Subject: Crystal puller for silicon parts, 40 machines a year

We cut etch rings and electrodes for chip plants from single-crystal silicon. To grow our own we need a Czochralski puller: a machine that melts silicon under argon and draws one thick crystal from it in a magnetic field. We plan to install 40 a year.

Each run starts from up to 700 kg of silicon in a standard 42-inch quartz crucible, 1,067 mm outside and 580 high. The crystal is up to 450 mm thick and 500 kg. We pull at 0.2 to 5 mm a minute, with the crystal turning at up to 20 rpm and the melt at up to 15. The furnace must pump down below 1 Pa before heating. A finished crystal has to come out while the hot furnace stays closed under argon.

The hall is 12 m high. Each machine has a bay of 6 x 6 m, with everything swung out and all doors open, and the floor there takes 30 t dry. Opening the furnace between runs must not wait for the hall crane. If a crucible breaks, the whole charge must be held inside, away from cooled metal. Loss of cooling water must cut the heat by itself.

The plant gives each machine 400 kW, and 500 L/min of water at 4 bar, which may return 12 K warmer. Rectifiers and pumps stand apart and are ours. Pump connections are ISO-K 160 and ISO-K 200; gauges use KF25.

Our own works will build it. They are plate and vessel fabricators with large lathes and mills. They will not pay for press tools or permanent casting dies at this volume.

We aim at a works cost of 550,000 euros a machine, without rectifiers and pumps.

---

**What the melt and the crystal ask**

1. *Loads.* A 450 crystal weighs 371 kg per metre (0.159 m² x 2,330 kg/m³), so 500 kg is a body 1.35 m long. I rate the hoist for 600 kg. The charge is 272 litres of melt (700 / 2.57). Drawing 500 kg lowers the melt by 230 mm in a crucible 1,035 wide inside, so the crucible must rise as the crystal grows. Charge, crucible and graphite weigh about a tonne.

2. *The furnace grows outward from the crucible.* The diameters are: crucible 1,067, graphite susceptor 1,120, side heater 1,160 to 1,220, graphite liner 1,260 to 1,290, felt 1,302 to 1,484, vessel bore 1,500. The liner has 12 mm of room in the felt, because it grows by about 9 when hot. The felt is ordered as purified rigid graphite felt; alumino-silicate board is ruled out.

**Getting a long crystal out under a 12 m roof**

3. *A rope, not a rod.* The seed travels 5.8 m, from the top of the upper chamber down to a cart. A rigid rod of that stroke above a chamber that ends at 8.05 m would reach 13.9 m. I use a 4.5 mm rope on a drum of 180. One turn pays out 580 mm, so the stroke takes ten of the 14 grooved turns and four stay on. The drum moves 6 mm a turn along a fixed bronze screw, so the rope always leaves at the same place. The price is that a rope can swing. Three adjustable counterweights therefore balance the turning head.

4. *A swinging valve between furnace and upper chamber.* A sliding gate would need a rod stroke of at least 550 mm through a vacuum seal to clear a 520 passage with a 580 disc. My disc lifts 15 mm and swings 63° into a pocket, so the shaft slides only 15 mm in its seal. When the upper chamber is vented, air presses the disc shut with 24 kN (0.236 m² x 0.1 MPa). Water in the disc carries off the melt's radiation.

5. *The chamber lifts 650 and swings 90°.* That lift leaves room for a catch pan to swing in under the chamber. The crystal is then lowered beside the furnace.

**Opening the furnace without the crane**

6. *One column, two lifting arms.* A truss arm carries the upper chamber. Bolted to valve and cover, it also lifts those off. A fork with two hooks takes the main body. That body weighs about 1.2 t with the water in its jacket, and each hook is rated at 1 t. A second column would add another 8 m of welded plate to the cost and take more of the bay, so both arms share one. It stands at the far corner, 2.11 m from fork shaft to furnace axis. Each arm hangs on a 110 mm shaft, raised by a worm gear motor and a Tr50 screw with a safety nut.

7. *Joints without bolts.* The body joints centre on tapered spigots and are held by weight and vacuum. The cover's leads part at one plug and its water hoses at quick couplings.

**The magnet**

8. *Resistive coils.* A superconducting magnet would save power but would take too much of the cost target. Two opposed coils of water-cooled copper, 110 turns each, have 0.10 ohm together and take 64 kW at 800 A. The power limit allows that.

9. *It sinks.* Fixed in its working place, the magnet's top would stand 1,090 above the body joint and wall in the graphite. Lowered by 1,500, it lies 410 below that joint. Four 50 kN screw jacks carry it, all shafted to one motor so that they stay level. Their thread climbs at only 3°, so they hold without power.

**Below the melt**

10. *Crucible drive.* A ball screw and two rails carry the turning shaft through 680 mm. The shaft is water-cooled steel. A graphite rod continues it, so that at full lift the steel ends level with the cooled floor.

11. *Spill tray.* A graphite tray lies on the floor, with raised collars round all seven openings. It holds 318 litres empty. The felt in it is nine tenths pores, which leaves about 295 litres, or 757 kg of melt.

**How it is made at 40 a year**

- Frames: S235 and S355 hollow section, sawn and welded, with seats milled after welding. Tube keeps the mass down. One plate or tube often serves in several places.
- Platform railing: 40 mm tube, welded. The handrail stands 1,100 above the tread, as ISO 14122-3 asks; posts 62 shorter would leave it at 1,038, too low over 7 m up. Beside the landing it runs on above the hoist motor, which alone would end at 1,031. Two foot bars with gaps of 10 reach the 100 of a toe board, where one would end at 50.
- Column: 15 mm plate folded to a channel and closed by a back plate. It doubles as the cable duct, so it needs hand holes.
- Vessel: 316L plate, rolled and welded, with 304L water jackets. Flanges are turned.
- Domes: spun from plate, since 40 a year would not pay for a press die. Ports are then cut on five axes.
- Coil spacer: full-mould aluminium casting, which needs no permanent die.
- Hot zone: isostatic graphite and felt, machined dry to keep it clean.
- Terminal shrouds: cast polyurethane, 160 a year.
- Lift shafts: turned, ground and hard chromed, running in bronze bushes.

**Bought**

Crucible, seed, jacks, ball screws, rails, gear motors, ferrofluid seals, valve actuator, load cell, slip ring, water manifold, drives and controller.

**Order of assembly**

1. Base, magnet posts with jacks, furnace stand, rear portal.
2. Pump lines; the floor with crucible drive and electrodes.
3. Lower body, magnet, main body, hot zone.
4. Cover with its radiation screen, then the valve.
5. Column, fork, truss arm, upper chamber, head.
6. Platform, cabinets, wiring, hand-hole covers, doors, hoses.

Leads that a hand cannot reach later go in with their own group.

**Check against the brief**

None of the changes that I ask for below "before release" is in the model yet: it still has the 4.5 mm rope with its sheave and winch, and the fork without a hoist and with the narrower swing, and it lacks the locked gate, the feeder, the deeper spill tray and the coils' easier water paths.

- Crucible: met at nominal size, 1,067 in a bore of 1,068; before release the bore must be set to the maker's tolerance.
- Crystal 450 mm: met; the narrowest passage is 520, which leaves 35 a side.
- Crystal 500 kg: missed. The seed's 25 mm shank carries only 10 MPa (4,905 N / 491 mm²), but the grown neck is thinner, and neck and rope set the limit. A 4.5 mm steel rope breaks at about 12 kN, twice the rated 600 kg, where lifting gear has five times. Before release rope, sheave and the whole winch must be made larger, for five times, and a locked gate must keep people away from when the chamber lifts until the crystal stands on its cart, since a neck can snap. Five times is 29.4 kN, which asks for a rope of 7 to 8 mm; drum, sheave and gear motor have to be worked out for it, and so have the gate's place in the bay and its lock. What the grown neck bears is to be tested.
- Charge 700 kg: missed with loose chunks. Once melted it fits, about 355 deep; how the solid pieces stack in the crucible is to be tested. Solid, they are 300 litres (700 / 2.33) in a crucible of 448, and loose chunks fill only about half; a feeder for the rest must be worked out before release.
- Pulling 0.2 to 5 mm/min: within range; at 0.2 the motor turns at 0.7 rpm through 2,000:1. Smoothness is to be tested.
- Turning: met for the melt, 20 rpm; not shown for the crystal. Its drive reaches 25, but on 5 m of rope it swings at about 13 a minute (9.55 x √(9.81 / 5)), within its range. Speeds to bar, or a damper, have to be worked out.
- Effect of the field on the melt: to be tested.
- Below 1 Pa: to be tested, after a helium leak test.
- Crystal out with the furnace closed: provided by the valve; its tightness is to be tested.
- Hall 12 m: met, 10.5 m with the chamber fully raised.
- Bay 6 x 6 m: met, about 5.3 x 5.6 m with cover and main body swung out on their arms and the doors open. The gate and the fork's wider swing are still to be added to this.
- Floor 30 t: met on an estimate of 26 t dry.
- Opening without the crane: missed. The two arms provide for the vessel, and are to be tested under load, but heavy graphite still needs a shop hoist, so a crucible change could wait for it. Before release the fork must get a hoist that takes out heat shield and susceptor, and swing 5° wider to set them down clear of the rear portal; the hoist's headroom has to be worked out.
- Spill: missed. As melt it is 757 kg against 700 on paper, but silicon swells as it freezes, to 300 litres where the tray has 295. The tray must be made deeper before release; how the felt soaks it up is to be tested. A charge of 800 kg would not be held.
- Water loss: a flow switch in each of twelve circuits drops the heaters; to be tested.
- Power: met at the machine by calculation, 340 kW (heaters 180 + 60, coils 64, all motors 15, the rest reserve); 60 kW is left for the rectifiers' losses and the pumps.
- Water: warming met by calculation, 9.8 K of 12 in the mixed return at 340 kW. The coils' own circuit runs about 18 K warmer. Whether 500 L/min passes at 4 bar is to be tested. The coils alone take about 3.6 bar (133 m of 9 mm bore at 5 L/min), too much with their hoses: they need a wider bore or shorter water paths before release.
- Connections: met, ISO-K 160, ISO-K 200 and KF25.
- No press tools or permanent dies: met for what the works makes itself; the metal bellows go to a specialist who has the tools.
- Works cost: not costed; that has to be done before release, against the 550,000 euros. Resistive coils, one shared column, repeated plates and tubes, and die-free processes serve it.

Weak spots I accept:

- Building from plate and tube gives over 1,700 pieces to handle.
- The site's magnet cables must hang in a loop for 1,500 of travel.
- The fork's hooks are opened by hand with a pole.

design.py (build123d, millimetres) builds the pieces and their assembly, and ends with product, the parts list, where each made piece names the folder of its shop programs. Part 1 of 12:

FILE: design.py
"""Magnetic Czochralski puller for silicon parts, with a 42-inch hot zone."""

from contextlib import contextmanager, nullcontext
from functools import cache, partial
from itertools import combinations, pairwise, permutations, product as every
from math import acos, atan2, ceil, copysign, cos, degrees, dist, hypot, pi, radians, sin, sqrt, tan

from build123d import *
from build123d.topology import SkipClean


S235, S355, C45, DC01 = "mild steel S235", "structural steel S355", "steel C45", "steel DC01"
SS304, SS316, ALU = "stainless steel 304L", "stainless steel 316L", "aluminium 6061-T6"
SHAFT_STEEL, PH_STEEL, ZINC_SHEET = "alloy steel 34CrNiMo6", "stainless steel 17-4PH", "galvanised steel DX51D"
ALU_PLATE, ALU_CAST, WINDING, HARD_BRONZE = "aluminium 5083", "aluminium A356", "copper winding", "bronze CuAl10"
IRON, BRONZE, COPPER, GRAPHITE, QUARTZ = "cast iron", "bronze CuSn12", "copper OFHC", "graphite", "quartz glass"
BLACK, CHARCOAL, YELLOW, GREY, WHITE = "#262626 paint", "#363636 paint", "#f2d022 paint", "#b4b6b6 paint", "#c9cacc paint"
STEEL, CHROME, SATIN, CARBON, RUBBER = "stainless steel", "chrome", "aluminium", "#303032 plastic", "black rubber"
CUT = Mode.SUBTRACT
UP, DOWN, EAST, WEST, NORTH, SOUTH = (0, 0, 1), (0, 0, -1), (1, 0, 0), (-1, 0, 0), (0, 1, 0), (0, -1, 0)
SIDES = (-1, 1)
CENTRE = [(0, 0)]
CLEAR = {4: 4.5, 5: 5.5, 6: 6.6, 8: 9, 10: 11, 12: 13.5, 16: 17.5, 20: 22, 24: 26}
PITCH = {4: 0.7, 5: 0.8, 6: 1, 8: 1.25, 10: 1.5, 12: 1.75, 16: 2, 20: 2.5, 24: 3}
COUNTERBORE = {5: 10, 6: 11, 8: 15, 10: 18, 12: 20, 16: 26}
KEYWAY = {8: (4, 3.3, 3), 12: (5, 3.3, 3), 20: (7.5, 4.9, 4.5), 28: (10, 6.4, 6)}  # DIN 6885, by width: depth in shaft and hub, and what the key stands out
SEAT_FIT, JOURNAL_FIT = -0.03, 0.012  # bearing seats N7 and k5
PULLEY_PLAY = 0.08  # keyed hub, H7/e7
SMALL_SEAT, LARGE_SEAT = 62 + SEAT_FIT, 80 + SEAT_FIT  # for 6206 and 32010
RUNNING_PLAY, PIN_FIT, GREASE_HOLE = 0.06, -0.02, 4
BUSH_FIT = 0.1  # a bronze bush is this much over its seat, and its bore closes by as much
GROOVE_DEEP, DOVETAIL_MOUTH = 0.75, 0.875  # of an O-ring's cord
DOVETAIL_ANGLE = 60
ROD_SEAL_ROOM, ROD_SEAL_DEEP = 4.7, 3.7  # for a cord of 3 round a shaft
G3_8, G1_2, G3_4, G1, G1_1_2 = 16.66, 20.96, 26.44, 33.25, 47.8  # ISO 228
PITCH |= {G3_8: 1.337, G1_2: 1.814, G3_4: 1.814, G1: 2.309, G1_1_2: 2.309}
VENT_D = 5  # in each closed tube of a weldment


def polar(r, angle, at=(0, 0)):
    return (at[0] + r * cos(radians(angle)), at[1] + r * sin(radians(angle)))


def slope(run, rise):
    return degrees(atan2(rise, run))


def circle_of(d, n, start=0, at=(0, 0)):
    return [polar(d / 2, start + 360 * k / n, at) for k in range(n)]


def hexagon(flats):
    return circle_of(flats / cos(radians(30)), 6)


def grid(us, vs):
    return list(every(us, vs))


def corners(u, v, at=(0, 0)):
    return grid((at[0] - u / 2, at[0] + u / 2), (at[1] - v / 2, at[1] + v / 2))


# Base
BASE = 2900
HALF = BASE / 2
RAIL = (150, 180, 10)
RAIL_LINE = HALF - RAIL[0] / 2
FOOT_HIGH, FOOT_PLATE = 100, 15
BASE_TOP = FOOT_HIGH + RAIL[1]
INNER_RAIL_Y, CROSS_X = 575, 640
DECK_T = 20
DECK_TOP = BASE_TOP + DECK_T
DECK_FROM, DECK_TO = 615, 1295
SHORT_CROSS = RAIL_LINE - INNER_RAIL_Y - RAIL[0]
LONG_CROSS = 2 * INNER_RAIL_Y - RAIL[0]
OUTRIGGER_YS = (1130, RAIL_LINE)  # two more cross members carry the column

# Rear portal and raking braces
SQUARE = (150, 150, 8)
PORTAL_TOP = 1985
PORTAL_INSIDE = HALF - SQUARE[0]
MID_BEAM_Z = 1360
KNEE, KNEE_TUBE = (440, 730), (100, 100, 6)
BRACE_ANGLE, BRACE_FROM, BRACE_TO = 32, -1315, PORTAL_INSIDE - DECK_T
BRACE = (BRACE_TO - BRACE_FROM, (BRACE_TO - BRACE_FROM) * tan(radians(BRACE_ANGLE)))
STRUT_XS = (-510, 455)

# Furnace stand
STAND_PLATE_T, STAND_FLAT, STAND_CORNER = 80, 690, 440
LEG_R, LEG, LEG_WEB, LEG_FLANGE = 700, 150, 10, 12
FLOOR_Z, STAND_RING_T = 2080, 40
LEG_FOOT = BASE_TOP + STAND_PLATE_T
LEG_LONG = FLOOR_Z - STAND_RING_T - LEG_FOOT
FLOOR_BOLTS = circle_of(1420, 4, 22.5)  # one beside each leg

# Magnet lift
POST_OUT, POST_IN, POST_RETURN, POST_WALL = 1130, 700, 140, 10
POST_FOOT_T, POST_CAP_T, POST_TOP = 30, 30, 2450
POST_Z = DECK_TOP + POST_FOOT_T
POST_LONG = POST_TOP - POST_CAP_T - POST_Z
POST_FOLDS = ([(POST_OUT - POST_RETURN, POST_IN), (POST_OUT, POST_IN), (POST_OUT, POST_OUT), (POST_IN, POST_OUT), (POST_IN, POST_OUT - POST_RETURN)], POST_WALL, 12)
POST_MID = (POST_OUT + POST_IN) / 2
POST_BOLTS = [(1160, 725), (1160, 1160), (725, 1160), (725, 725)]  # between the rails of the base
POST_WINDOW, HAND_HOLE = (940, 215), (210, 160)
COVER_SCREWS = grid((-125, 0, 125), (-100, 100))
JACK_AT, GUIDE_AT = 860, 1020
JACK, GUIDE = [(JACK_AT, JACK_AT)], [(GUIDE_AT, GUIDE_AT)]
JACK_R, GUIDE_R = JACK_AT * sqrt(2), GUIDE_AT * sqrt(2)
JACK_D, JACK_LEAD, JACK_RATIO, JACK_HIGH, WORM_OFFSET = 60, 9, 16, 170, 60
JACK_BOLTS, JACK_NUT_SCREWS, NUT_SEAT_D = corners(170, 170), circle_of(145, 3, 60), 90
GUIDE_D, GUIDE_BUSH_D, GUIDE_BUSH_LONG, GUIDE_TOP = 60, 75, 120, POST_TOP - 20
MAGNET_SWITCHES = grid((895,), (668, 2320))
CAP_SEAT_D, CAP_SCREWS = 90, circle_of(116, 3, 45)
LINE_Z, LINE_Y, CROSS_SHAFT_X, LINE_D = 405, JACK_AT - WORM_OFFSET, -1310, 30
WORM_END, BEVEL_END, STUB = 135, 130, 45
LINE_LONG, LINK_LONG, CROSS_LONG = 2 * (JACK_AT - WORM_END), -CROSS_SHAFT_X - BEVEL_END - JACK_AT - WORM_END, LINE_Y - 2 * BEVEL_END
BEVEL_BOLTS = corners(180, 180)
TIE_Z, TIE, BAND_T, LOWER_BAND_T, TIE_PLATE_T = 2150, (80, 80, 5), 15, 10, 20
TIE_FACE = POST_OUT + BAND_T + TIE_PLATE_T
TIE_BOLTS = grid((-110, 0, 110), (-85, 85))
TIE_REACH = {"front": 300, "rear": 75}
MAGNET_TRAVEL = (-1500, 10)
ARM_Z, ARM_T, ARM_WIDE, ARM_FROM, ARM_END = 2170, 140, 200, 820, 1507
STOOL_LONG, STOOL_R = 300, 978
STOOL_BOLTS = [(-90, 0), (50, 0)]

# Magnet: resistive, cusp field
MAGNET_Z, MAGNET_PLATE_T, MAGNET_PLATE_D = 2805, 45, 2250
MAGNET_BORE, MAGNET_D, YOKE_WALL = 1700, 2160, 25
MAGNET_FLOOR = MAGNET_Z + MAGNET_PLATE_T
MAGNET_BAND, MAGNET_TOP = 40, 3790
YOKE_HIGH = MAGNET_TOP - MAGNET_FLOOR - 2 * MAGNET_BAND
POLE_T, COIL_HIGH, COIL_GAP, COIL_IN, COIL_OUT = 30, 228, 254, 1750, 2098
LINER_WALL, BAND_WALL, TERMINAL_T, POLE_D = 20, 12, 4, MAGNET_D - 2 * YOKE_WALL - 1
COIL_TURNS, COIL_WIRE, COIL_AMPS, COIL_LEAD_HOLE = 110, (18, 16), 800, 60  # hollow conductor of bore 9, in five double layers; wound as solid
COIL_LEADS, STUD_ZS, STUD_SEAT, STUD_FACE = grid((-120, 120), (170, 590)), (240, 380, 520), 1 - MAGNET_D / 2, 90
POLE_SCREWS = circle_of(MAGNET_BORE + LINER_WALL, 4, 45)  # the coils repel each other with 18 kN
COIL_WATER, COIL_SIDES, COIL_TAIL_Y, COIL_TAIL_Z, COIL_LOOP_Y = (68, 112), (1, -1), 260, 90, -400  # the coils' tails lie to one side of each header, the hoses' slack to the other
COIL_HEADER_D, COIL_HEADER_T, COIL_HEADER_SEAT, COIL_HEADER_SCREWS, HAND_HOLE_D = 276, 45, MAGNET_D / 2 - 10, grid((0,), (-124, 124)), 220
COIL_GALLERY_D, COIL_GALLERY_X, COIL_GALLERY_YS, COIL_PORT_DEEP, COIL_PORT_WAY = 22, 27, (-100, 134), 13, 8
COIL_PORTS, COIL_TAIL_RS = [(20 * k - 90, 6 * (-1) ** k) for k in range(10)], range(928, 1040, 12)  # the double layers take their water side by side
COIL_STACK = 2 * COIL_HIGH + COIL_GAP
COIL_HEADER_Z = MAGNET_FLOOR + POLE_T + COIL_STACK / 2
TERMINAL_X, TERMINAL_WIDE, TERMINAL_Z, TERMINAL_HIGH, HOOD_HIGH = -1365, 540, 3010, 580, 200
TERMINAL_SCREWS = grid((-262, 262), range(20, 580, 108)) + grid((0,), (8, 572))

# Vessel: walls, jackets and seals
BORE, WALL, VESSEL_D, JACKET, FLANGE_D = 1500, 12, 1580, 8, 1600
FLOOR_T, FLANGE_T, RIM_T = 70, 35, 95
FLOOR_TOP = FLOOR_Z + FLOOR_T
SPLIT_Z, BODY_TOP = 2700, 3885
LOWER_HIGH, MAIN_HIGH = SPLIT_Z - FLOOR_TOP - 2 * FLANGE_T, BODY_TOP - SPLIT_Z - FLANGE_T - RIM_T
SPIGOT_D, SPIGOT_HIGH, SEAL_D, SEAL_CORD = 1520, 12, 1555, 10
LUG_Z, WATER_ANGLE, WATER_D, WATER_BORE = 3735, 150, 45, 31
LOWER_WATER, MAIN_WATER = [(75, 85), (90, 440)], [(105, 85), (WATER_ANGLE, 950)]  # angle, height on the jacket
LOWER_BAFFLES, MAIN_BAFFLES, BAFFLE_GAP = [(262, 240)], [(250, 350), (20, 700)], 200  # the gap's angle, height
SOCKET_LONG, SOCKET_PORT, SOCKET_BORE, STUB_LONG, STUB_SEAT = 38, 25, 22, 95, 73
FLOOR_CHANNEL, FLOOR_REBATE = (1180, 280, 35, 15.5), (1200, 260, 15)  # outside, inside, depth, corner
FLOOR_DAM, FLOOR_DAM_ANGLE, FLOOR_STAY_D = 30, 108, 44
FLOOR_STAYS = [polar(r, a) for r, a in ((280, 155), (280, 205), (450, 180), (450, 255), (500, 0), (500, 72), (500, 288))]
FLOOR_WATER = [polar(555, FLOOR_DAM_ANGLE + s * 5) for s in SIDES]

# Pump lines: DN160, mitred, with flanges ISO-K 160
PUMP_D, PUMP_WALL, PUMP_X, PUMP_Y, PUMP_KNEE_Z, PUMP_Z = 160, 3.5, 60, 300, 1500, 1110
PUMP_PORTS = grid((PUMP_X,), (-PUMP_Y, PUMP_Y))
PUMP_SLOPE = (PUMP_KNEE_Z - PUMP_Z) * sqrt(2)
PUMP_RUN, PUMP_BELLOWS, COLLAR_D, COLLAR_T = 270, 150, 200, 20
BELLOWS_ROD_D, BELLOWS_ROD_LONG, BELLOWS_ROD_FROM, BELLOWS_RODS = 16, 340, 140, grid((0,), (-112, 112))
RELIEF_BORE, RELIEF_D = 125, 131  # passes 0.8 kg/s of steam, all that a burst water circuit gives
PUMP_LOWER = PUMP_SLOPE - PUMP_RUN - PUMP_BELLOWS - 2 * COLLAR_T
PUMP_FLANGE_D, PUMP_FLANGE_LONG, ISO_K_T, ISO_WEB = 180, 40, 12, 3.9
PUMP_FOOT_X, HEADER_X, OUTLET_LONG = PUMP_X + PUMP_KNEE_Z - PUMP_Z, 1650, 250
PUMP_JOINT_X, PUMP_JOINT_Z = PUMP_FOOT_X + PUMP_RUN + PUMP_FLANGE_LONG, FLOOR_Z - PUMP_FLANGE_LONG - ISO_WEB
HEADER_PORT_YS = (-160, 160)  # relief valve and gauge
PUMP_DROP = PUMP_JOINT_Z - PUMP_FLANGE_LONG - PUMP_KNEE_Z
SHELF_Z, SHELF_LONG, SHELF_TUBE = 905, 800, (70, 70, 4)

CRUCIBLE_TRAVEL = (-270, 410)
CARRIAGE_Z, CARRIAGE_HIGH, CARRIAGE_EARS, CARRIAGE_BACK = 830, 220, 320, 160
SPINE_X, SPINE_T, SPINE_WIDE, SPINE_Z, HANGER_T = 230, 40, 370, 470, 40
HANGER_BOLTS = grid((320, 410), (-110, 110)) + grid((200,), (-130, 130))
WAY_Y, WAY_Z, WAY_LONG = 135, 540, 1040
WAY_SCREWS = range(100, WAY_LONG, 210)
RUNNER_ZS, RUNNER_SCREWS = (75, 245), corners(60, 60)
BALL_SCREW_X, BALL_SCREW_LEAD, BALL_NUT_D, SCREW_BLOCK_T = 150, 10, 63, 80
SCREW_BLOCK_ZS = (CARRIAGE_Z + CRUCIBLE_TRAVEL[0], CARRIAGE_Z + CARRIAGE_EARS + CRUCIBLE_TRAVEL[1])
SCREW_BLOCK_BOLTS = grid((-70, 70), (SCREW_BLOCK_T / 2,))
SPINDLE_D, SPINDLE_FOOT, SPINDLE_BORE, FERRO_HIGH = 80, 760, 30.5, 80
UNION_PORTS = ((30, -100), (42.5, -57))  # inlet and outlet: radius, height
FERRO_SCREWS, BELLOWS_FOOT_T = corners(150, 150), 15
FERRO_FOOT_SCREWS, FERRO_FOOT_T = corners(104, 152), 35
BELLOWS_Z = CARRIAGE_Z + CARRIAGE_HIGH + FERRO_HIGH + BELLOWS_FOOT_T
BELLOWS_DS, BELLOWS_LONG = (130, 170), FLOOR_Z - BELLOWS_FOOT_T - BELLOWS_Z
TURN_MOTOR_X, CRUCIBLE_PULLEY_D, MOTOR_PULLEY_D, BELT_WIDE, BELT_T = -215, 180, 60, 22, 2.4
RIB_PITCH, RIB_ANGLE, RIB_DEEP, RIB_TIP, BELT_TAKE_UP = 3.56, 40, 3, 0.8, 6  # ISO 9982, profile PK
RIB_ZS = [(k - 2.5) * RIB_PITCH for k in range(6)]
PULLEY_HALF, PULLEY_SEAT_D, PULLEY_HUB, SMALL_HUB = BELT_WIDE / 2 + 4, 75, 20, 13
BELT_GUARD_XS, BELT_GUARD_HALF, BELT_GUARD_DROP, BELT_GUARD_HOLE, BELT_GUARD_SCREW = (TURN_MOTOR_X - 70, 98), 98, 74, 70, (-110, 7.5)
BELT_GUARD_TOPS, BELT_GUARD_RELIEF = (15, -1), 6  # of its sides and ends
SHAFT_SQUARE, ROD_SQUARE, SQUARE_R, SQUARE_PLAY = (56, 80), (70, 38), 12, 0.15  # driving spigots: across flats, length
SPINDLE_TOP = FLOOR_TOP - CRUCIBLE_TRAVEL[1] - SHAFT_SQUARE[1]  # at full lift the spigot's tip is level with the cooled floor: only graphite enters the hot zone
SHAFT_PLAY, SHAFT_WET = 0.4, SPINDLE_TOP - SPINDLE_FOOT + SHAFT_SQUARE[1] - 14  # steel in graphite has room for 550 K, and is warmed by less than 150
TURN_MOTOR_SCREWS, LIFT_MOTOR_SCREWS = circle_of(130, 4, 45), corners(66, 130)

# Hot zone, 42 inch
ELECTRODE_R, ELECTRODE_ANGLE, ELECTRODE_D, ELECTRODE_TOP = 450, 135, 64, 2380
ELECTRODES = circle_of(2 * ELECTRODE_R, 2, ELECTRODE_ANGLE) + circle_of(2 * ELECTRODE_R, 2, ELECTRODE_ANGLE - 90)  # of the side heater, then of the bottom heater
ELECTRODE_FOOT, ELECTRODE_GAP, ELECTRODE_BORE, ELECTRODE_BORE_TOP, ELECTRODE_PORT_DEEP, ELECTRODE_OUTLET = -350, 5 * GROOVE_DEEP, 22, 135, 22, -295
SLEEVE_FLANGE, ELECTRODE_SHANK, ELECTRODE_THREAD_ZS = (100, 10), 60, (-125, -75)
FLAG_XS, FLAG_WIDE, FLAG_JAWS, FLAG_HIGH, FLAG_SLIT, FLAG_SCREW_X = (-72, 152), 90, 60, 60, 3, -56
PALM_FROM, PALM_T, PALM_HOLES = 42, 25, grid((78, 128), (25,))  # for tubular lugs of 300 mm2, M16: palm 46 wide, barrel 32 across, 100 long
SHROUD_XS, SHROUD_HALF, SHROUD_WALL, SHROUD_ZS, SHROUD_BEAD_Z = (FLAG_XS[0] - 10, FLAG_XS[1] + 8), 60, 4, (-210, -FLOOR_T - 1), -325
ZONE_D, LINER_D, ZONE_LINER_WALL, LINER_GROWTH = 1484, 1290, 15, 12  # hot, the graphite liner and its cover are 9 wider
LINER_BORE, FELT_BORE = LINER_D - 2 * ZONE_LINER_WALL, LINER_D + LINER_GROWTH
TRAY_HIGH, TRAY_WALL, TRAY_COLLAR_D, TRAY_HOLE, TRAY_HOLES, FELT_PLAY = 222, 15, 150, 130, CENTRE + PUMP_PORTS + ELECTRODES, 3
TRAY_SPIGOT_D, TRAY_SPIGOT_LONG, TRAY_LEAD_IN = PUMP_D - 2 * PUMP_WALL - 1.5, 12, 4
INSULATOR_D, INSULATOR_WALL, INSULATOR_HOLE, INSULATOR_HIGH, INSULATOR_CORNER = 125, 3, 81, TRAY_HIGH + 3, 8
FLOOR_FELT_T, LINER_HIGH, ZONE_COVER_T, COVER_FELT_T = 135, 1424, 30, 100
CAP_HIGH, CAP_ROOF, CAP_SPIGOT, CAP_WINDOW = 40, 10, 8, 70
STRIP_WIDE, STRIP_GAP, STRIP_REACH, BOTTOM_HEATER_T = 60, 20, 200, 20  # seven strips in series: 30 milliohms, 60 kW
ZONE_TOP = FLOOR_TOP + TRAY_HIGH + LINER_HIGH
HEATER_D, HEATER_BORE, HEATER_LEG, HEATER_HIGH, HEATER_SLOTS = 1220, 1160, 315, 650, 16  # two paths of 16 strips: 19 milliohms with the legs, 180 kW
HEATER_SLOT, HEATER_BRIDGE, HEATER_LEG_WIDE, HEATER_FOOT_T = 14, 110, 130, 50
HEATER_LEDGE, HEATER_PAD, HEATER_HEEL, HEATER_SEAT = 25, (190, 60), 500, HEATER_D / 2 - 10  # each leg ends in a pad, which stands on its foot's ledge
HEATER_BOLTS = grid((-55, 55), (HEATER_PAD[1] / 2,))
FOOT_BOLTS, FOOT_THREAD_XS = [(y, HEATER_LEDGE + z) for y, z in HEATER_BOLTS], (HEATER_BORE / 2, HEATER_HEEL + 8)
CRUCIBLE_D, CRUCIBLE_WALL, CRUCIBLE_HIGH, CRUCIBLE_CORNER, CRUCIBLE_Z = 1067, 16, 580, 220, 2785
SUSCEPTOR_D, SUSCEPTOR_FLOOR, PEDESTAL_D, PEDESTAL_T, ROD_D = 1120, 40, 700, 55, 110
ROD_LONG = CRUCIBLE_Z - SUSCEPTOR_FLOOR - PEDESTAL_T - SPINDLE_TOP
GUIDE_TUBE_D, GUIDE_TUBE_Z, PASSAGE = 980, 3270, 520
GUIDE_WALL, GUIDE_FLOOR, GUIDE_HEEL, GUIDE_FLANGE = 10, 15, (400, 280), (40, 20)  # the heel's radius, and the height of its cone
GUIDE_HIGH = ZONE_TOP + ZONE_COVER_T - GUIDE_TUBE_Z
GUIDE_LINER_RS, GUIDE_LINER_WALL = (285, 456), 8  # inside, at its foot and its rim
FELT_RINGS, FELT_RING_T = 13, 40
HEATER_SIGHT, HEATER_SIGHT_D = polar((HEATER_D + HEATER_BORE) / 4, ELECTRODE_ANGLE - 5 * 180 / HEATER_SLOTS), 36  # over a bridge of the heater's rim

# Cover. Heights on it count from the top of its flange.
FRONT = -125  # the operator's side
COVER_D, COVER_FLANGE_T = 1640, 145
DOME_Z = BODY_TOP + COVER_FLANGE_T
KNUCKLE, CROWN_SLOPE = (595, 70), 15
OUTER_KNUCKLE, INNER_KNUCKLE, DOME_SECTOR = 190, 167, 30
APRON_KNUCKLE = OUTER_KNUCKLE + 0.3
THROAT_D, THROAT_BORE, THROAT_TOP, THROAT_FLANGE_D, THROAT_FLANGE_T = 750, 660, 545, 780, 80
THROAT_SCREWS, JOINT_SEAL, SEAT_SEAL = circle_of(596, 6, 10), (638, 8), (548, 8)
LATCH_ANGLE, WINDOW_ANGLE, CAMERA_ANGLE, CAMERA_TILT = -103, -102, -156, 17
CAMERA_AT, CAMERA_LEAD, CAMERA_PORT_D, CAMERA_CAN = (545, 355), 150, 130, (97, 268, 3)
SIGHT_D, SIGHT_T, SIGHT_FLOAT, SIGHT_RING, SIGHT_VIEW = 76, 10, 0.5, (63, 3), 56  # an O-ring on each face holds the quartz off the steel
SIGHT_SEAT, SIGHT_RECESS, SIGHT_REBATE = SIGHT_D + 1, SIGHT_T + 2 * SIGHT_FLOAT, (sum(SIGHT_RING) + 0.6, GROOVE_DEEP * SIGHT_RING[1] - SIGHT_FLOAT)
KF_TUBE_D, KF_LONG = 28, 70
THROAT_GAS = (KF_TUBE_D, 90, -70)  # keeps argon over the melt while the valve is shut
WINDOW_R, WINDOW_LONG, WINDOW_WIDE, WINDOW_CORNER, WINDOW_TOP = 490, 660, 130, 50, 365
WINDOW_SCREWS = grid((-53, 53), (-240, 0, 240))
WINDOW_DEEP, WINDOW_GLASS_T, WINDOW_GASKET_T, WINDOW_RECESS = 155, 15, 5, 23  # a gasket on each face of the glass, both squeezed by a fifth
GUARD_D, GUARD_ANGLE, GUARD_HALF, GUARD_POST, GUARD_LEG, GUARD_FOOT = 14, -100, 27, 80, 22, 22
APRON_FROM, APRON_ARC, APRON_HIGH, APRON_T = 178, 92, 178, 6
PYROMETER_AT, PYROMETER_TILT = (152, 42), 10  # it looks past the screen at the guide tube's rim
NIPPLE_D, THROAT_WATER, VALVE_WATER = 21, [(-30, -60), (-90, -108)], [(150, 140), (-38, 140)]  # angle, height
COVER_WATER, KEEPER_Z, KEEPER_SEAT, KEEPER_SCREWS = [(-30, 40), (150, 100)], 62, COVER_D / 2 - 25, corners(120, 44)
COVER_SLOT, COVER_SLOT_Z, COVER_SLOT_SEAT, COVER_SLOT_ANGLES = (38, 12), 122, COVER_D / 2 - 12, [15 + 360 * k / 7 for k in range(7)]
PLUG_ANGLE, PLUG_R, LEDGE_R = 64, 825, 808  # the cover's one plug lies on its flange, toward the column

# Screen and its two lifters
SCREEN_R, SCREEN_TRAVEL, SCREEN_PIPE_D, SCREEN_Z, SCREEN_HIGH = 600, 200, 40, 3450, 500
SCREEN_D, SCREEN_BORE, SCREEN_CONE, SCREEN_WALL, SCREEN_GAP, SCREEN_JACKET = 920, 610, (130, 430), 6, 13, 4  # the camera sees past it to the meniscus of a 450 crystal
RIB_BAR, DIVIDER_NOTCH, SCREEN_RIB_T, SCREEN_WAY, SCREEN_RIB_PLAY = (14, 12, 215), 17, 4, 50, 0.3
SCREEN_DIVIDERS = {264: 12, SCREEN_CONE[1]: 7}  # two pairs of bars that overlap: the height of their tops, and how far they stand from the inlet
SCREEN_RIBS = {60: 172, 135: 21, 216: 172, 320: 21}  # each ring rib's height, and how far from the inlet the water passes it on either hand
PIPE_SEAT_R, PIPE_SEAT_Z = SCREEN_D / 2 - 6, SCREEN_HIGH - 35
PIPE_PITCH, PIPE_THREAD_LONG, LIFTER_CARRIAGE_T = 1.5, 25, 25
LIFTER_RUNNER, LIFTER_RUNNER_UP, LIFTER_CHEEK = (48, 40, 109), 60, (78, 25, 100)  # width, height over the rail's foot, length; the cheek that holds it
LIFTER_MOTOR_SCREWS, LIFTER_NUT_SCREWS, PIPE_SEAL_Z = circle_of(66, 2, 45), grid((-20, 20), (0,)), 10  # the seal lies 13 under the pipe's thread
SCREEN_PORT_D, SCREEN_PORTS = 120, circle_of(2 * SCREEN_R, 2, FRONT + 90)
PIPE_NOTCH_D, PIPE_NOTCHES = 90, circle_of(1130, 2, FRONT + 90)  # in the cover felt, for the pipes' bends
LIFTER_Z, LIFTER_FOOT_T, LIFTER_CARRIAGE_Z, LIFTER_TOP = 4365, 25, 4865, 5185
LIFTER_FACE, LIFTER_FROM, LIFTER_TO = -105, 15, 190
LIFTER_RAIL_X, LIFTER_SCREW, LIFTER_LEAD, LIFTER_MOTOR_Z, LIFTER_SHELF_HOLE = 65, (135, -55), 5, 4690, 20
LIFTER_PORT_SCREWS, CHEEK_END = circle_of(162, 4, 45), LIFTER_RAIL_X + 32
LIFTER_RAIL_Z, LIFTER_RAIL_SCREWS, LIFTER_SWITCH_Z = 4845, range(20, 340, 100), 5110

# Isolation valve: a disc that lifts, then swings into a pocket behind the pull chamber
VALVE_Z = DOME_Z + THROAT_TOP + THROAT_FLANGE_T
VALVE_D, VALVE_HIGH, VALVE_FLOOR, VALVE_LID_T = 800, 165, 40, 30
VALVE_TOP = VALVE_Z + VALVE_HIGH + VALVE_LID_T
PIVOT_R, PIVOT_ANGLE, VALVE_SWING, VALVE_LIFT, DISC_D, DISC_T = 560, -6, 63, 15, 580, 30
PIVOT = polar(PIVOT_R, PIVOT_ANGLE)
PARKED, HALF_OPEN = (polar(PIVOT_R, PIVOT_ANGLE + 180 - a, PIVOT) for a in (VALVE_SWING, VALVE_SWING / 2))
SIGHT_ANGLES, SIGHT_Z = (-175, -78), 98
LID_SCREWS = [polar(385, 140)] + [polar(378, a) for a in (165, 205, 235, 262, 305)] + [polar(338, a, PARKED) for a in (0, 45, 90, 130)]
HOIST_SCREWS = circle_of(724, 4, 5)  # M16, put in only when the chamber's arm lifts valve and cover off
VALVE_CHANNEL, VALVE_REBATE, VALVE_DRY_SIDE = (776, 732, 48, 10.5), (786, 722, 5, 10.5), 56  # outside, inside, depth, corner
VALVE_SHAFT_D, LID_SEAL_OUT, LID_CORD, GLAND_PCD = 60, 9, 5, 147
GLAND_SCREWS, VALVE_ARM_T, VALVE_ARM_SEAT = circle_of(GLAND_PCD, 4, 45), 45, 55
DISC_CHANNEL, DISC_REBATE, DISC_DAM = (500, 200, 20, 8.5), (512, 188, 8), 10  # outside, inside, depth, corner
DISC_WAY_D, DISC_WAY_YS, DISC_PORT_D, DISC_PORTS, DISC_PLUG_LONG = 8, (-6, 6), 10, grid((-175,), (-11, 11)), 12
VALVE_ARM_LONG, VALVE_STEM_D, ACTUATOR_HIGH, SWIVEL_HIGH = PIVOT_R - 40, 26, 240, 70
VALVE_GLAND_HIGH, VALVE_GLAND_FLANGE, VALVE_GLAND_T, VALVE_GLAND_NECK = 128, (130, 130, 12), 15, 95

# Column, at the far corner
COLUMN_X, COLUMN_Y, COLUMN_LONG, COLUMN_WIDE, COLUMN_WALL = 2075, 1290, 650, 380, 15
COLUMN_WEST, COLUMN_EAST, COLUMN_SOUTH = COLUMN_X - COLUMN_LONG / 2, COLUMN_X + COLUMN_LONG / 2, COLUMN_Y - COLUMN_WIDE / 2
COLUMN_FLANGE_T, COLUMN_Z, COLUMN_TOP, COLUMN_HEAD_T = 40, 1945, 8220, 40
COLUMN_SIDE = [(COLUMN_LONG / 2, -COLUMN_WIDE / 2), (COLUMN_LONG / 2, COLUMN_WIDE / 2 - COLUMN_WALL)]
COLUMN_FOLDS = ([(-x, y) for x, y in COLUMN_SIDE[::-1]] + COLUMN_SIDE, COLUMN_WALL, 28)  # least cold bend of this plate, EN 10025-2
COLUMN_FOOT = COLUMN_Z + COLUMN_FLANGE_T
PEDESTAL_HIGH = COLUMN_Z - BASE_TOP - 2 * COLUMN_FLANGE_T
JUNCTION, COLUMN_CONDUIT_BORE, COLUMN_BOLTS = 115, 22, grid((-370, -185, 185, 370), (-235,))

# Lift shafts of the pull chamber and the fork
STAND_OFF = 200
CHAMBER_SHAFT, FORK_SHAFT = (COLUMN_WEST - STAND_OFF, 1235), (1910, COLUMN_SOUTH - STAND_OFF)
LIFT_SHAFT_D, LIFT_SHAFT_BORE, LIFT_SCREW_D, LIFT_LEAD, KEY_WIDE = 110, 56, 50, 8, 20
WHEEL_KEY, COLLAR_DS = (28, 16, 70), (155, 138)  # the key's width, height and length; the collars' rims and waist
LIFT_SCREW_LONG, NOSE_D, NOSE_PITCH, NOSE_LONG, KEY_LONG, COLLAR_PIN = 1790, 72, 2, 40, 45, (12, 140)
CHAMBER_SHAFT_ZS, FORK_SHAFT_ZS = (3950, 6860), (2255, 6520)
CHAMBER_BLOCK_ZS, FORK_BLOCK_ZS, BLOCK_HIGH, KEY_HIGH = (4840, 6380), (3730, 6265), 100, 50
CHAMBER_TRAVEL, FORK_TRAVEL = (0, 880), (-120, 1400)
OVERTRAVEL, ARM_FLOAT = 8, 14  # once the chamber stands on the valve, its shaft can sink on through the arm's sleeves
BLOCK_BOLTS, KEY_SCREWS = corners(178, 56, (0, BLOCK_HIGH / 2)), grid((100, 145), (0,))
KEY_TENON, KEY_TENON_AT = (86, 70, 15), [(123, 0)]  # takes the arm's torque off the key's screws
SHAFT_HEAD_HIGH, LIFT_NUT_SCREWS, COLLAR_HIGH, BUSH_D = 135, circle_of(98, 2, 45), 70, 122
NUT_FLANGE, NUT_LONG, NUT_DOGS, SAFETY_GAP, SAFETY_LONG = (120, 20), 56, circle_of(63, 2), 3, 32
CAP_THREAD_D, CAP_THREAD_LONG, CAP_SHOULDER = 130, 35, 15
BUSH_FLANGE, BLOCK_HALF, BLOCK_NECK, BLOCK_SEAT, WHEEL_HUB = (142, 6), 76, 66, 1, 25
BUSH_LONG, BUSH_GREASE, CROWN_R, CROWN_PLAY, NIPPLE_ROOM, KEY_TIP = 80, 60, 400, 0.2, 18, LIFT_SHAFT_D / 2 - 9
ROCKER_Z, ROCKER_FLOAT, ROCKER_PIN_X = 15, 2.5, -64  # in a guide block the bush's flange has this play between a pin and a shoulder
ROCKER_PIN = (ROCKER_PIN_X, ROCKER_Z - COLLAR_PIN[0] / 2)
THRUST_LONG, STOP_SLEEVE_LONG, THRUST_SCREWS, HOIST_BOLTS = 70, 240, circle_of(128, 4, 45), corners(150, 150)
SHOE_T, SHOE_SEAT, SHOE_HALF, SHOE_PLAY = 60, 80, 126, 0.3
SLIDE_STEM, SLIDE_FLANGE, SLIDE_SPARE = (130, 36), (180, 24), OVERTRAVEL + 2  # width and height
SLIDE_LONG = SHOE_T + CHAMBER_TRAVEL[1] + 2 * SLIDE_SPARE
GEAR_MODULE, WHEEL_TEETH, PINION_TEETH, GEAR_WIDE, BACKLASH = 4, 60, 40, 45, 0.15
SWING_SHAFT, TURN_SHAFT = (40, 12), (25, 8)  # diameter and key of the gear motors
GEAR_CENTRES = GEAR_MODULE * (WHEEL_TEETH + PINION_TEETH) / 2
SWING_CASE, SWING_CASE_HIGH, SWING_SCREWS, SHELF_T = 160, 130, corners(100, 100), 15

# Fork, drawn along +X from its shaft, z from its underside
FORK_Z, FORK_HEADING, FORK_HUB_D, FORK_HUB_R, FORK_HUB_HIGH, FORK_BEAM = 4020, -90, 160, 10, 515, (120, 120, 8)
FORK_REACH, FORK_NOSE, FORK_CROTCH, FORK_SPAN = hypot(*FORK_SHAFT), 1720, 1630, 900
PRONG, PRONG_ANGLE = (100, 120, 8), 59
PRONG_LONG = (FORK_SPAN - FORK_BEAM[0] / 2) / sin(radians(PRONG_ANGLE))
FORK_WEB_END, FORK_HOLES = 220, [(410, 300, 205), (945, 255, 175), (1490, 192, 100)]
FORK_GEAR_Z, PRONG_SCREW_X, PRONG_END, PRONG_END_DROP = 4700, -22, 95, 120
HOOK_R, HOOK_PIVOT, HOOK_DROP, HOOK_T, CLEVIS = 860, 74, 111, 30, (64, 64, 25)  # the pivot under the prong, the seat under the pivot
HOOK_TAIL, HOOK_EYE, HOOK_BORE, HOOK_OPEN = (81, -131), 14, 30.1, 30
FORK_BUSH_TOP = FORK_HUB_HIGH + SHELF_T + BUSH_FLANGE[1]
FORK_COLLAR_ZS = (FORK_Z - COLLAR_HIGH, FORK_GEAR_Z + GEAR_WIDE, FORK_Z + FORK_BUSH_TOP + 0.3)

# Truss arm of the pull chamber, drawn along +X from its shaft
TRUSS_HEADING, CHAMBER_SWING = 210, 90
MAST_X, MAST_ZS, SLEEVE_ZS, SLEEVE_HIGH, SLEEVE_D, SLEEVE_NECK, SLEEVE_BLEND = 320, (5100, 7500), (5100, 6560), 120, 170, 110, 25
CHAMBER_GEAR_Z = SLEEVE_ZS[1] + SLEEVE_HIGH + 30
CHAMBER_COLLAR_ZS = (CHAMBER_BLOCK_ZS[0] + BLOCK_HIGH + OVERTRAVEL, SLEEVE_ZS[0] - COLLAR_HIGH, SLEEVE_ZS[0] + SLEEVE_HIGH + ARM_FLOAT)
MAST_FACE = MAST_X + SQUARE[0] / 2
MAST_TUBE, CHORD, MID_CHORD, WEB_TUBE = (*SQUARE[:2], 12), (100, 180, 8), (100, 100, 6), (80, 80, 5)
TRUSS_Z, TRUSS_HALF, TRUSS_END, TRUSS_POST_X, TRUSS_BRACE, TRUSS_KNEE = 6465, 780, 1670, 920, (270, 260), (310, 400)
TRUSS_BAY = TRUSS_HALF - CHORD[1] / 2 - MID_CHORD[1] / 2
TRUSS_AXIS = polar(hypot(*CHAMBER_SHAFT), slope(*CHAMBER_SHAFT) + 180 - TRUSS_HEADING)
SADDLE_X, SADDLE_T, SADDLE_PAD_T, SADDLE_BOLTS = 1540, 40, 30, grid((-75, 75), (0,))

# Platform and ladder
DECK_XS, DECK_YS, DECK_Z, DECK_TUBE, RAIL_TUBE = (870, 3200), (-230, 540), 7355, (70, 70, 4), (40, 40, 3)
DECK_LONG, DECK_WIDE, TREAD_Z = DECK_XS[1] - DECK_XS[0], DECK_YS[1] - DECK_YS[0], DECK_Z + DECK_TUBE[1] + 4
FRONT_POSTS, BACK_POSTS, LANDING_Y = (890, 1448, 2006, 2564, 3180), (890, 1700, 2430), 1598
LANDING_BAY = (LANDING_Y - DECK_YS[0] - RAIL_TUBE[0] / 2) / 2
HAND_RAIL_Z, LOW_RAIL_ZS = 8509, (7459, 7509, 8042)  # the two foot bars make a toe board of 100
BRACKET_XS, BRACKET_Z, BRACKET_PAD_T, BRACKET_BOLT_ZS, KEEL_Z, KEEL_RUN = (2115, 2345), 6595, 30, (6710, 6950, 7190), 7103, (930, 640)
LADDER_X, LADDER_WIDE, LADDER_Z, RUNG_PITCH, RUNGS = FRONT_POSTS[3], FRONT_POSTS[4] - FRONT_POSTS[3], 5975, 265, 12
HOOP_TUBE, HOOP_Z, HOOP_OUT, HOOP_R = (35, 3), 6530, 700, 150
LANDING_FROM, LANDING_LONG = BACK_POSTS[-1], COLUMN_Y - LADDER_WIDE / 2 - RAIL_TUBE[0] / 2 - DECK_YS[1] - 5  # its floor reaches the ladder's stile
LANDING_JOISTS = (2480, 2880)

# Cabinets behind the column: depth, width, height
CABINET, CABINET_Z, WATER_BOX, WATER_BOX_Z, CABINET_Y, CABINET_GAP, PANEL_T = (480, 840, 1260), 3140, (400, 560, 860), 700, 1020, 20, 2
CABINET_X, SILL_T, SILL_HIGH = COLUMN_EAST + CABINET_GAP, 4, 140
HANGER_ZS, WATER_HANGER_ZS, HANGER_SCREWS = (3290, 4340), (800, 1460), grid((-110, 110), (0,))

# Switchgear, as (y, z) in the cabinet, and as (x, z) in its far side wall
GEAR_PLATE_X, GEAR_PLATE_T, GEAR_PLATE_YS, PLATE_SCREW_YS, ISLAND_SCREW_YS = 30, 3, (25, 815), (50, 510), (450, 510)
DIN_Y, DIN_LONG, POWER_ROW, CONTROL_ROW, TERMINAL_ROW = 300, 500, 720, 500, 280
DRIVE_ROW, DRIVE_HIGH, DRIVE_DEEP, DRIVE_SCREWS = 1010, 240, 200, grid((0,), (-132, 132))
SERVO_DRIVES, DRIVE_AXES = grid(range(170, 700, 140), (DRIVE_ROW,)), (-10, 15, 40)
BREAKERS, CONTACTORS, SUPPLY_AT = grid(range(200, 320, 56), (POWER_ROW,)), grid((450, 510), (POWER_ROW,)), (110, POWER_ROW)
CONTROLLER_AT, STRIPS, BOARD_AT = (DIN_Y, CONTROL_ROW), grid((145, 300, 455), (TERMINAL_ROW,)), (715, CONTROL_ROW)
BOARD, BOARD_HOLE, BOARD_HOLES, BOARD_UP = (160, 100, 1.6), 4, grid((-74, 22, 74), (-44, 44)), 12
BOARD_TERMINALS = {  # edge and place along it
    "supply": (1, -55), "controller": (1, -35), "contactor 1": (1, -12), "contactor 2": (1, 8), "field": (-1, -50), "door switch": (-1, -25), "stop buttons": (-1, 50),
}
DIN_SCREWS, DOOR_SWITCH_AT = grid((DIN_Y - 238, DIN_Y + 238), (POWER_ROW, CONTROL_ROW, TERMINAL_ROW)), (90, 120)
FANS, FAN_HOLE, ISOLATOR_AT, ISOLATOR_HOLE = grid((330,), (200, 1100)), 125, (330, 760), 68
ISOLATOR_DEEP, ISOLATOR_POLES, FAN_POLES = 70, grid((0,), (-18, -6, 6, 18)), grid((-56, -50), (-16,))
SHELL_STUD, HINGE_STUD, DOOR_STUD, BASE_STUD, STUD_COLLAR = (525, 60), (460, 640), (780, 640), (1520, 1340), 4
SUPPLY_HIGH, CONTROLLER_HIGH, ISLAND_DEEP, LOW_TIER, MID_TIER, TOP_TIER = 124, 100, 110, 24, 42, 60
DEVICES = {  # width, height, poles in a row of terminals, and the rows' heights over the plate
    "Circuit breaker": (54, 90, 3, [LOW_TIER]),
    "Contactor": (45, 86, 4, [LOW_TIER, MID_TIER, TOP_TIER]),
    "Power supply": (65, SUPPLY_HIGH, 10, [MID_TIER, 94, 110]),
    "Controller": (400, CONTROLLER_HIGH, 40, [MID_TIER]),
    "Terminal strip": (148, 60, 18, [MID_TIER]),
    "Servo drive": (130, DRIVE_HIGH, 16, [156, 182]),
}
DUCT, DUCT_ROWS, DUCT_YS, DUCT_LINK = (40, 80, 2), (380, 605, 830), (40, 800), 590  # width, height, wall
DUCT_SLOT, DUCT_SLOTS, DUCT_HOLE, DUCT_SCREWS = 14, range(70, 790, 20), 7.5, grid((55, 400, 785), DUCT_ROWS)

# Cable ways through the column, which is their duct
GLAND_D, GLAND_PITCH, GLAND_LONG, GLAND_HIGH, GLAND_BORE, GROMMET_D = 50, 1.5, 37, 32, 25, 14
MOUNT_WIDE, MOUNT_HIGH, MOUNT_T, MOUNT_SCREW = 14, 8, 1.5, 14  # a tie mount's screw stands this far from its tie
COLUMN_NORTH = COLUMN_Y + COLUMN_WIDE / 2

ENTRY_YS, ENTRY_Z = range(1170, 1440, 65), CABINET_Z + 50  # sensors, cover, chamber, hoists, base
SERVICE_ENTRIES, BASE_EXITS = grid((COLUMN_Y,), (1000, 1360, 1520)), grid((1180, 1252), (420,))  # argon, air, cables; sensors, motors
COVER_EXIT, VALVE_EXIT, CHAMBER_EXITS, HOIST_EXIT = (1400, 4100), (1400, 4200), grid((1910, 1830), (7750,)), (2280, 1350)
PEDESTAL_HAND_HOLES, COLUMN_HAND_HOLES = [(2230, 550), (2230, 1740)], [(2230, 3250), (1900, 4130), (1900, 5800), (2230, 6500), (2150, 7750)]
FORK_EXIT, JUNCTION_AT, JUNCTION_EARS, JUNCTION_BUSHES = (2195, 5250), (2235, 3470), grid((-68, 68), (0,)), grid((-35, 35), (-37,))
COLUMN_TIES = {  # of each harness: the wall, the place along it, and the height
    "sensors": [("south", 2290, 2950)],
    "base": [("east", ENTRY_YS[4], 2850)],
    "hoists": [("east", ENTRY_YS[3], z) for z in (3560, 5250, 6530, 7800)],
    "chamber": [("east", ENTRY_YS[2], z) for z in (3560, 5250, 6500, 7400)],
    "cover": [("east", ENTRY_YS[1], z) for z in (3560, 3920, 4900)],
    "fork loop": [("front", 2310, 5030)],
    "switches": [("south", 2200, 3750), *(("south", 2080, z) for z in (4400, 5250, 6000)), ("west", 1440, 7550)],
    "hoses": [("west", 1250, 3900), ("west", 1400, 5800), ("south", 1850, 7500)],
}
LOOP_ARM, LOOP_PLATE = (1840, 7540), (265, 7080)  # the ends of the chamber's loop: on the column's back, and on the mast
CHAMBER_LOOP, FORK_LOOP, CRUCIBLE_LOOP, DOOR_LOOP = 1900, 1580, 1200, 270  # free lengths
SWITCH_LEAD, STOP_LEAD, SPINE_LEAD_HOLE, CAMERA_PLUG_HOLE, CAMERA_NOSE = 66, (115, 0), 80, 18, 84
CHAMBER_SWITCHES, FORK_SWITCHES = [(1268, 6715), (1385, 7830)], grid((1943,), (4585, 6140))  # along the wall, height
CRUCIBLE_SWITCH_ZS, LIFT_MOTOR_LEAD_Z = (550, 1570), 1880
STOP_BOX_Z, STOP_BOX_SCREWS, PEDESTAL_STOP = 1690, grid((0,), (-48, 48)), (2150, 1300)
HEAD_JUNCTION_R, HEAD_JUNCTION_ANGLE, CLIP_REACH, CLIP_BORE = 184, 125, 26, 16

# Water and argon, as (y, z) in the water box. Twelve circuits, 500 L/min together, pass through the pedestal
MANIFOLD, MANIFOLD_Z, GALLERY_Y, GALLERY_D, HOSE_ZS = (60, 92, 700), 430, 68, 45, [52 * (k - 5.5) for k in range(12)]
HOSE_SLOT, HOSE_ROWS = (40, 624), grid((COLUMN_Y - GALLERY_Y, COLUMN_Y + GALLERY_Y), (WATER_BOX_Z + MANIFOLD_Z,))
FLOW_SWITCH_HIGH, FLOW_RAIL_Y, FLOW_RAIL_HIGH, FLOW_RAIL_ZS = 85, 117, 25, (208, 260)
HOSE_RING = 625  # the electrodes' hoses pass between the heater cables and the stand's legs
HOSE_PITCH, LOW_HOSE_EXIT, HIGH_HOSE_EXIT = 36, (1240, 1000), (1385, 4398)
FLOW_CONTROLLER_AT, FLOW_CONTROLLER_SCREWS = (200, 300), grid((-45, 45), (0,))

# Pull chamber; heights on its tube count from the top of its foot flange
PULL_BORE, PULL_WALL, PULL_D, PULL_JACKET = 600, 10, 660, 5
PULL_FOOT_D, PULL_FOOT_T, PULL_HEAD_D, PULL_HEAD_T, PULL_TOP = 780, 55, 730, 40, 8050
CONE_D, CONE_HIGH, CONE_LEAD, CONE_BORE = 596, 18, (7, 13), 560  # centres the chamber in the valve's lid to 0.2, from 7 off
PULL_Z = VALVE_TOP + PULL_FOOT_T
PULL_LONG = PULL_TOP - 2 * PULL_HEAD_T - PULL_Z
PULL_LID_SCREWS, PULL_BAFFLES = circle_of(696, 6, 15), [(-100, 900), (80, 1900)]
HATCH_Z, HATCH_D, HATCH_NECK_D, HATCH_FACE, HATCH_T, HATCH_EAR = 5258, 370, 300, 400, 22, 205
PEEP_SCREWS, HATCH_OPEN = circle_of(98, 3, 90), 187
PORT_Z, PORT_D, PORT_BORE, PORT_FACE, ELBOW_X, ELBOW_R = 7660, 220, 213, 420, 255, 215
PORT_FLANGE_D = 240
GAUGE_ANGLE, GAUGE_Z, PULL_SOCKET, PULL_WATER = 150, 7010, (-30, 450), [(150, 110), (-30, 110), (-56, 70), (-56, 160)]
RISER_ANGLE, RISER_R, RISER_ZS, RISER_CLIP_ZS = -159, 355, (5490, 7870), (5690, 7220, 7795)

# Catch pan that swings under the lifted pull chamber, drawn with +X toward the operator
CATCH_Z, CATCH_Y, CATCH_ARM_T, CATCH_R, CATCH_CRANK, TRUNNION_D = 5180, 393, 12, 520, polar(75, -45), 30
PAN_D, PAN_T, PAN_FLOOR, PAN_BAR_ZS = 480, 16, 6, (-110, -10)
PAN_BOSS, PAN_KEEL = 160, (760, 20, 30)  # they bear a crystal of 600 kg that stands on its tail
PAN_SCREWS = grid((-CATCH_R - PAN_T / 2,), (-85, -35))
CYLINDER_Z, EYE_WIDE, EYE_PIN_D = 440, 20, 12
CYLINDER_LONG, CYLINDER_Y = CYLINDER_Z - CATCH_CRANK[1], EYE_WIDE / 2 + 0.2 - CATCH_Y

# Pull head
NECK_TOP, LEVEL_D, LEVEL_T, LEVEL_POSTS = 8255, 424, 33, circle_of(370, 3, 165)
NECK_STUB, NECK_BELLOWS, NECK_FOLDS = 42, (116, 89), 8
LEVEL_STUD, LEVEL_HOLE, LEVEL_THREAD_LONG, LEVEL_OVER = 16, 22, 85, 22  # the head is set plumb, and 3 each way onto the axis
HOUSING_Z, HOUSING_HIGH, HOUSING_D, HOUSING_SCREWS = NECK_TOP + LEVEL_T, 180, 120, circle_of(150, 4, 10)
HEAD_SEAL_D, HEAD_SEAL_CASE, HEAD_SEAL_HIGH, HEAD_BEARING_Z, TAPER_WIDE, LOCK_NUT_T = 35, 85, 50, 62, 20, 11
HEAD_MOTOR_R, HEAD_MOTOR_ANGLE, HEAD_PULLEY_D, HEAD_BELT_Z, HEAD_BRACKET_Z = 280, -55, 254, 8488, 8440
HEAD_Z, HEAD_PLATE_T, SPINDLE_SCREWS, PULLEY_SCREWS = 8536, 50, circle_of(190, 4, 45), circle_of(130, 3)
WINCH_Z = HEAD_Z + HEAD_PLATE_T
WINCH_HALF, WINCH_YS, WINCH_HIGH, WINCH_COVER_T = 145, (-250, 50), 300, 20
WINCH_SCREWS, WINCH_FOOT, WINCH_PANEL, ROPE_WAY = grid((-120, 120), (-200, -85)), 60, 2, 24
PANEL_AT, PANEL_HOLE = (60, 145), 5
DRUM_D, DRUM_Y, DRUM_UP, DRUM_LONG, DRUM_PITCH, ROPE_D = 180, -112, 178, 106, 6, 4.5
DRUM_Z, DRUM_COVER_SCREWS, REDUCER_SCREWS = WINCH_Z + DRUM_UP, corners(272, 216, (-100, DRUM_UP + 2)), circle_of(190, 4, 45)
DRUM_AT, DRUM_ROOM, DRUM_ROOM_AT, COVER_SPIGOT, COVER_CORD = (DRUM_Y, DRUM_UP), (256, 204, 40), (-102, DRUM_UP), 10, 4
DRUM_HUB_X, DRUM_THREAD, DRUM_SCREW_LONG, DRUM_SCREW_SCREWS = -95, 72, 102, circle_of(88, 3, 90)
SPLINE_D, SPLINE_NUT, SPLINE_FLANGE, SPLINE_SCREWS = 50, (75, 100), (113, 16), circle_of(94, 4, 45)  # ball spline, size 50: diameters and lengths
ROPE_TURNS, ROPE_GROOVE, FERRULE_D = 14, (2.6, 2, 60), 12  # the groove's floor, depth and angle
BARREL_X, DRUM_RIM_D, DRUM_RIM_TS = 15, DRUM_D + 14, (5, 16)  # ten turns lie between the rope's exit and its ferrule: four stay on at full pay-out
DRUM_END, FERRULE_Z, FERRULE_DEEP = BARREL_X + DRUM_LONG / 2 + DRUM_RIM_TS[1], DRUM_D / 2 - 5.5, 24
FERRULE_SCREW, FERRULE_SCREW_YS = [(DRUM_END - 7, FERRULE_Z)], (9, -22)  # across the seat, behind the ferrule: its head's seat and its thread's end
FERRULE_NOTCH, FERRULE_NOTCH_X = (70, 30), DRUM_END - 13  # for the screw's head
FERRULE_NOTCH_AT = (FERRULE_SCREW_YS[0] + FERRULE_NOTCH[0] / 2, 88)
SHEAVE_D, SHEAVE_Z, TOWER_D, TOWER_WALL, TOWER_HIGH = 200, 9130, 258, 5, 448
SHEAVE_Y, SHEAVE_PIN_SEATS, SHEAVE_HALF, SHEAVE_FORK_HALF = -(SHEAVE_D + ROPE_D) / 2, (36, 29.98), 18, 32
TOWER_Z, TOWER_SCREWS = WINCH_Z + WINCH_HIGH, corners(236, 236)
CELL_HOLE, CELL_STUD, CELL_FLATS = 16.5, 50, (13, 10)  # the load cell's upper stud ends in spanner flats: across, long
WEIGHTS, WEIGHT_TRIM = [(400, -15), (135, 255), (-20, 255)], 8  # they bring the head's centre of mass onto its axis
GUIDE_SEAT_Z, ROPE_END_WAY = 17, 16
SLIP_RING_Z, CONDUIT_R, CONDUIT_ANGLE, CONDUIT_ZS, CONDUIT_D = 9468, 537, 150, (8345, 9590), 20
RING_POST_HIGH, ROTOR_D, ROTOR_SEAT = 90, 24, 36
ROTOR_COLLAR_Z = TOWER_Z + TOWER_HIGH + RING_POST_HIGH - SLIP_RING_Z
CONDUIT_HIGH = CONDUIT_ZS[1] - CONDUIT_ZS[0]
CONDUIT = (CONDUIT_D, 2, [(HOUSING_D / 2, 0, 0), (CONDUIT_R, 0, 0), (CONDUIT_R, 0, CONDUIT_HIGH), (40, 0, CONDUIT_HIGH)], 70)
CHUCK_Z, CHUCK_LONG, SEED_D, SEED_LONG, SEED_TRAVEL = 5560, 300, 25, 180, (-2300, 3500)
HOLDER_D, HOLDER_TOP, HOLDER_THREAD_D, CHUCK_END, SEED_PLAY = 48, -225, 36, -250, 0.7
SEED_HEAD_D, SEED_TOP, SEED_CONE_ZS = 32, CHUCK_END - 0.5, (-272, -292)  # the cone stands 10 degrees to the axis
TOMMY_D, TOMMY_ZS = 6, (-180, -261)  # for a pin spanner, in chuck and holder
ROPE_A_DEGREE = pi * (DRUM_D + ROPE_D) / 360

# Plugs: the socket's size, how far it stands out, and how far the plug stands out of it. M8 and M12 are those of IEC 61076-2
PLUGS = {
    "M8": (8, 8, 30), "M12": (12, 10, 40), "M17": (17, 14, 52), "M23": (23, 18, 64), "fitting": (14, 12, 0),
    "RJ45": ((12, 12), 0, 22), "pluggable": ((12, 18), 0, 10), "Mini-Fit": ((27, 10), 0, 11), "heavy-duty": (0, 0, 60),
    "ferrule": (0, 0, 5), "ring": (0, 0, 11), "lead": (0, 0, 0),
}
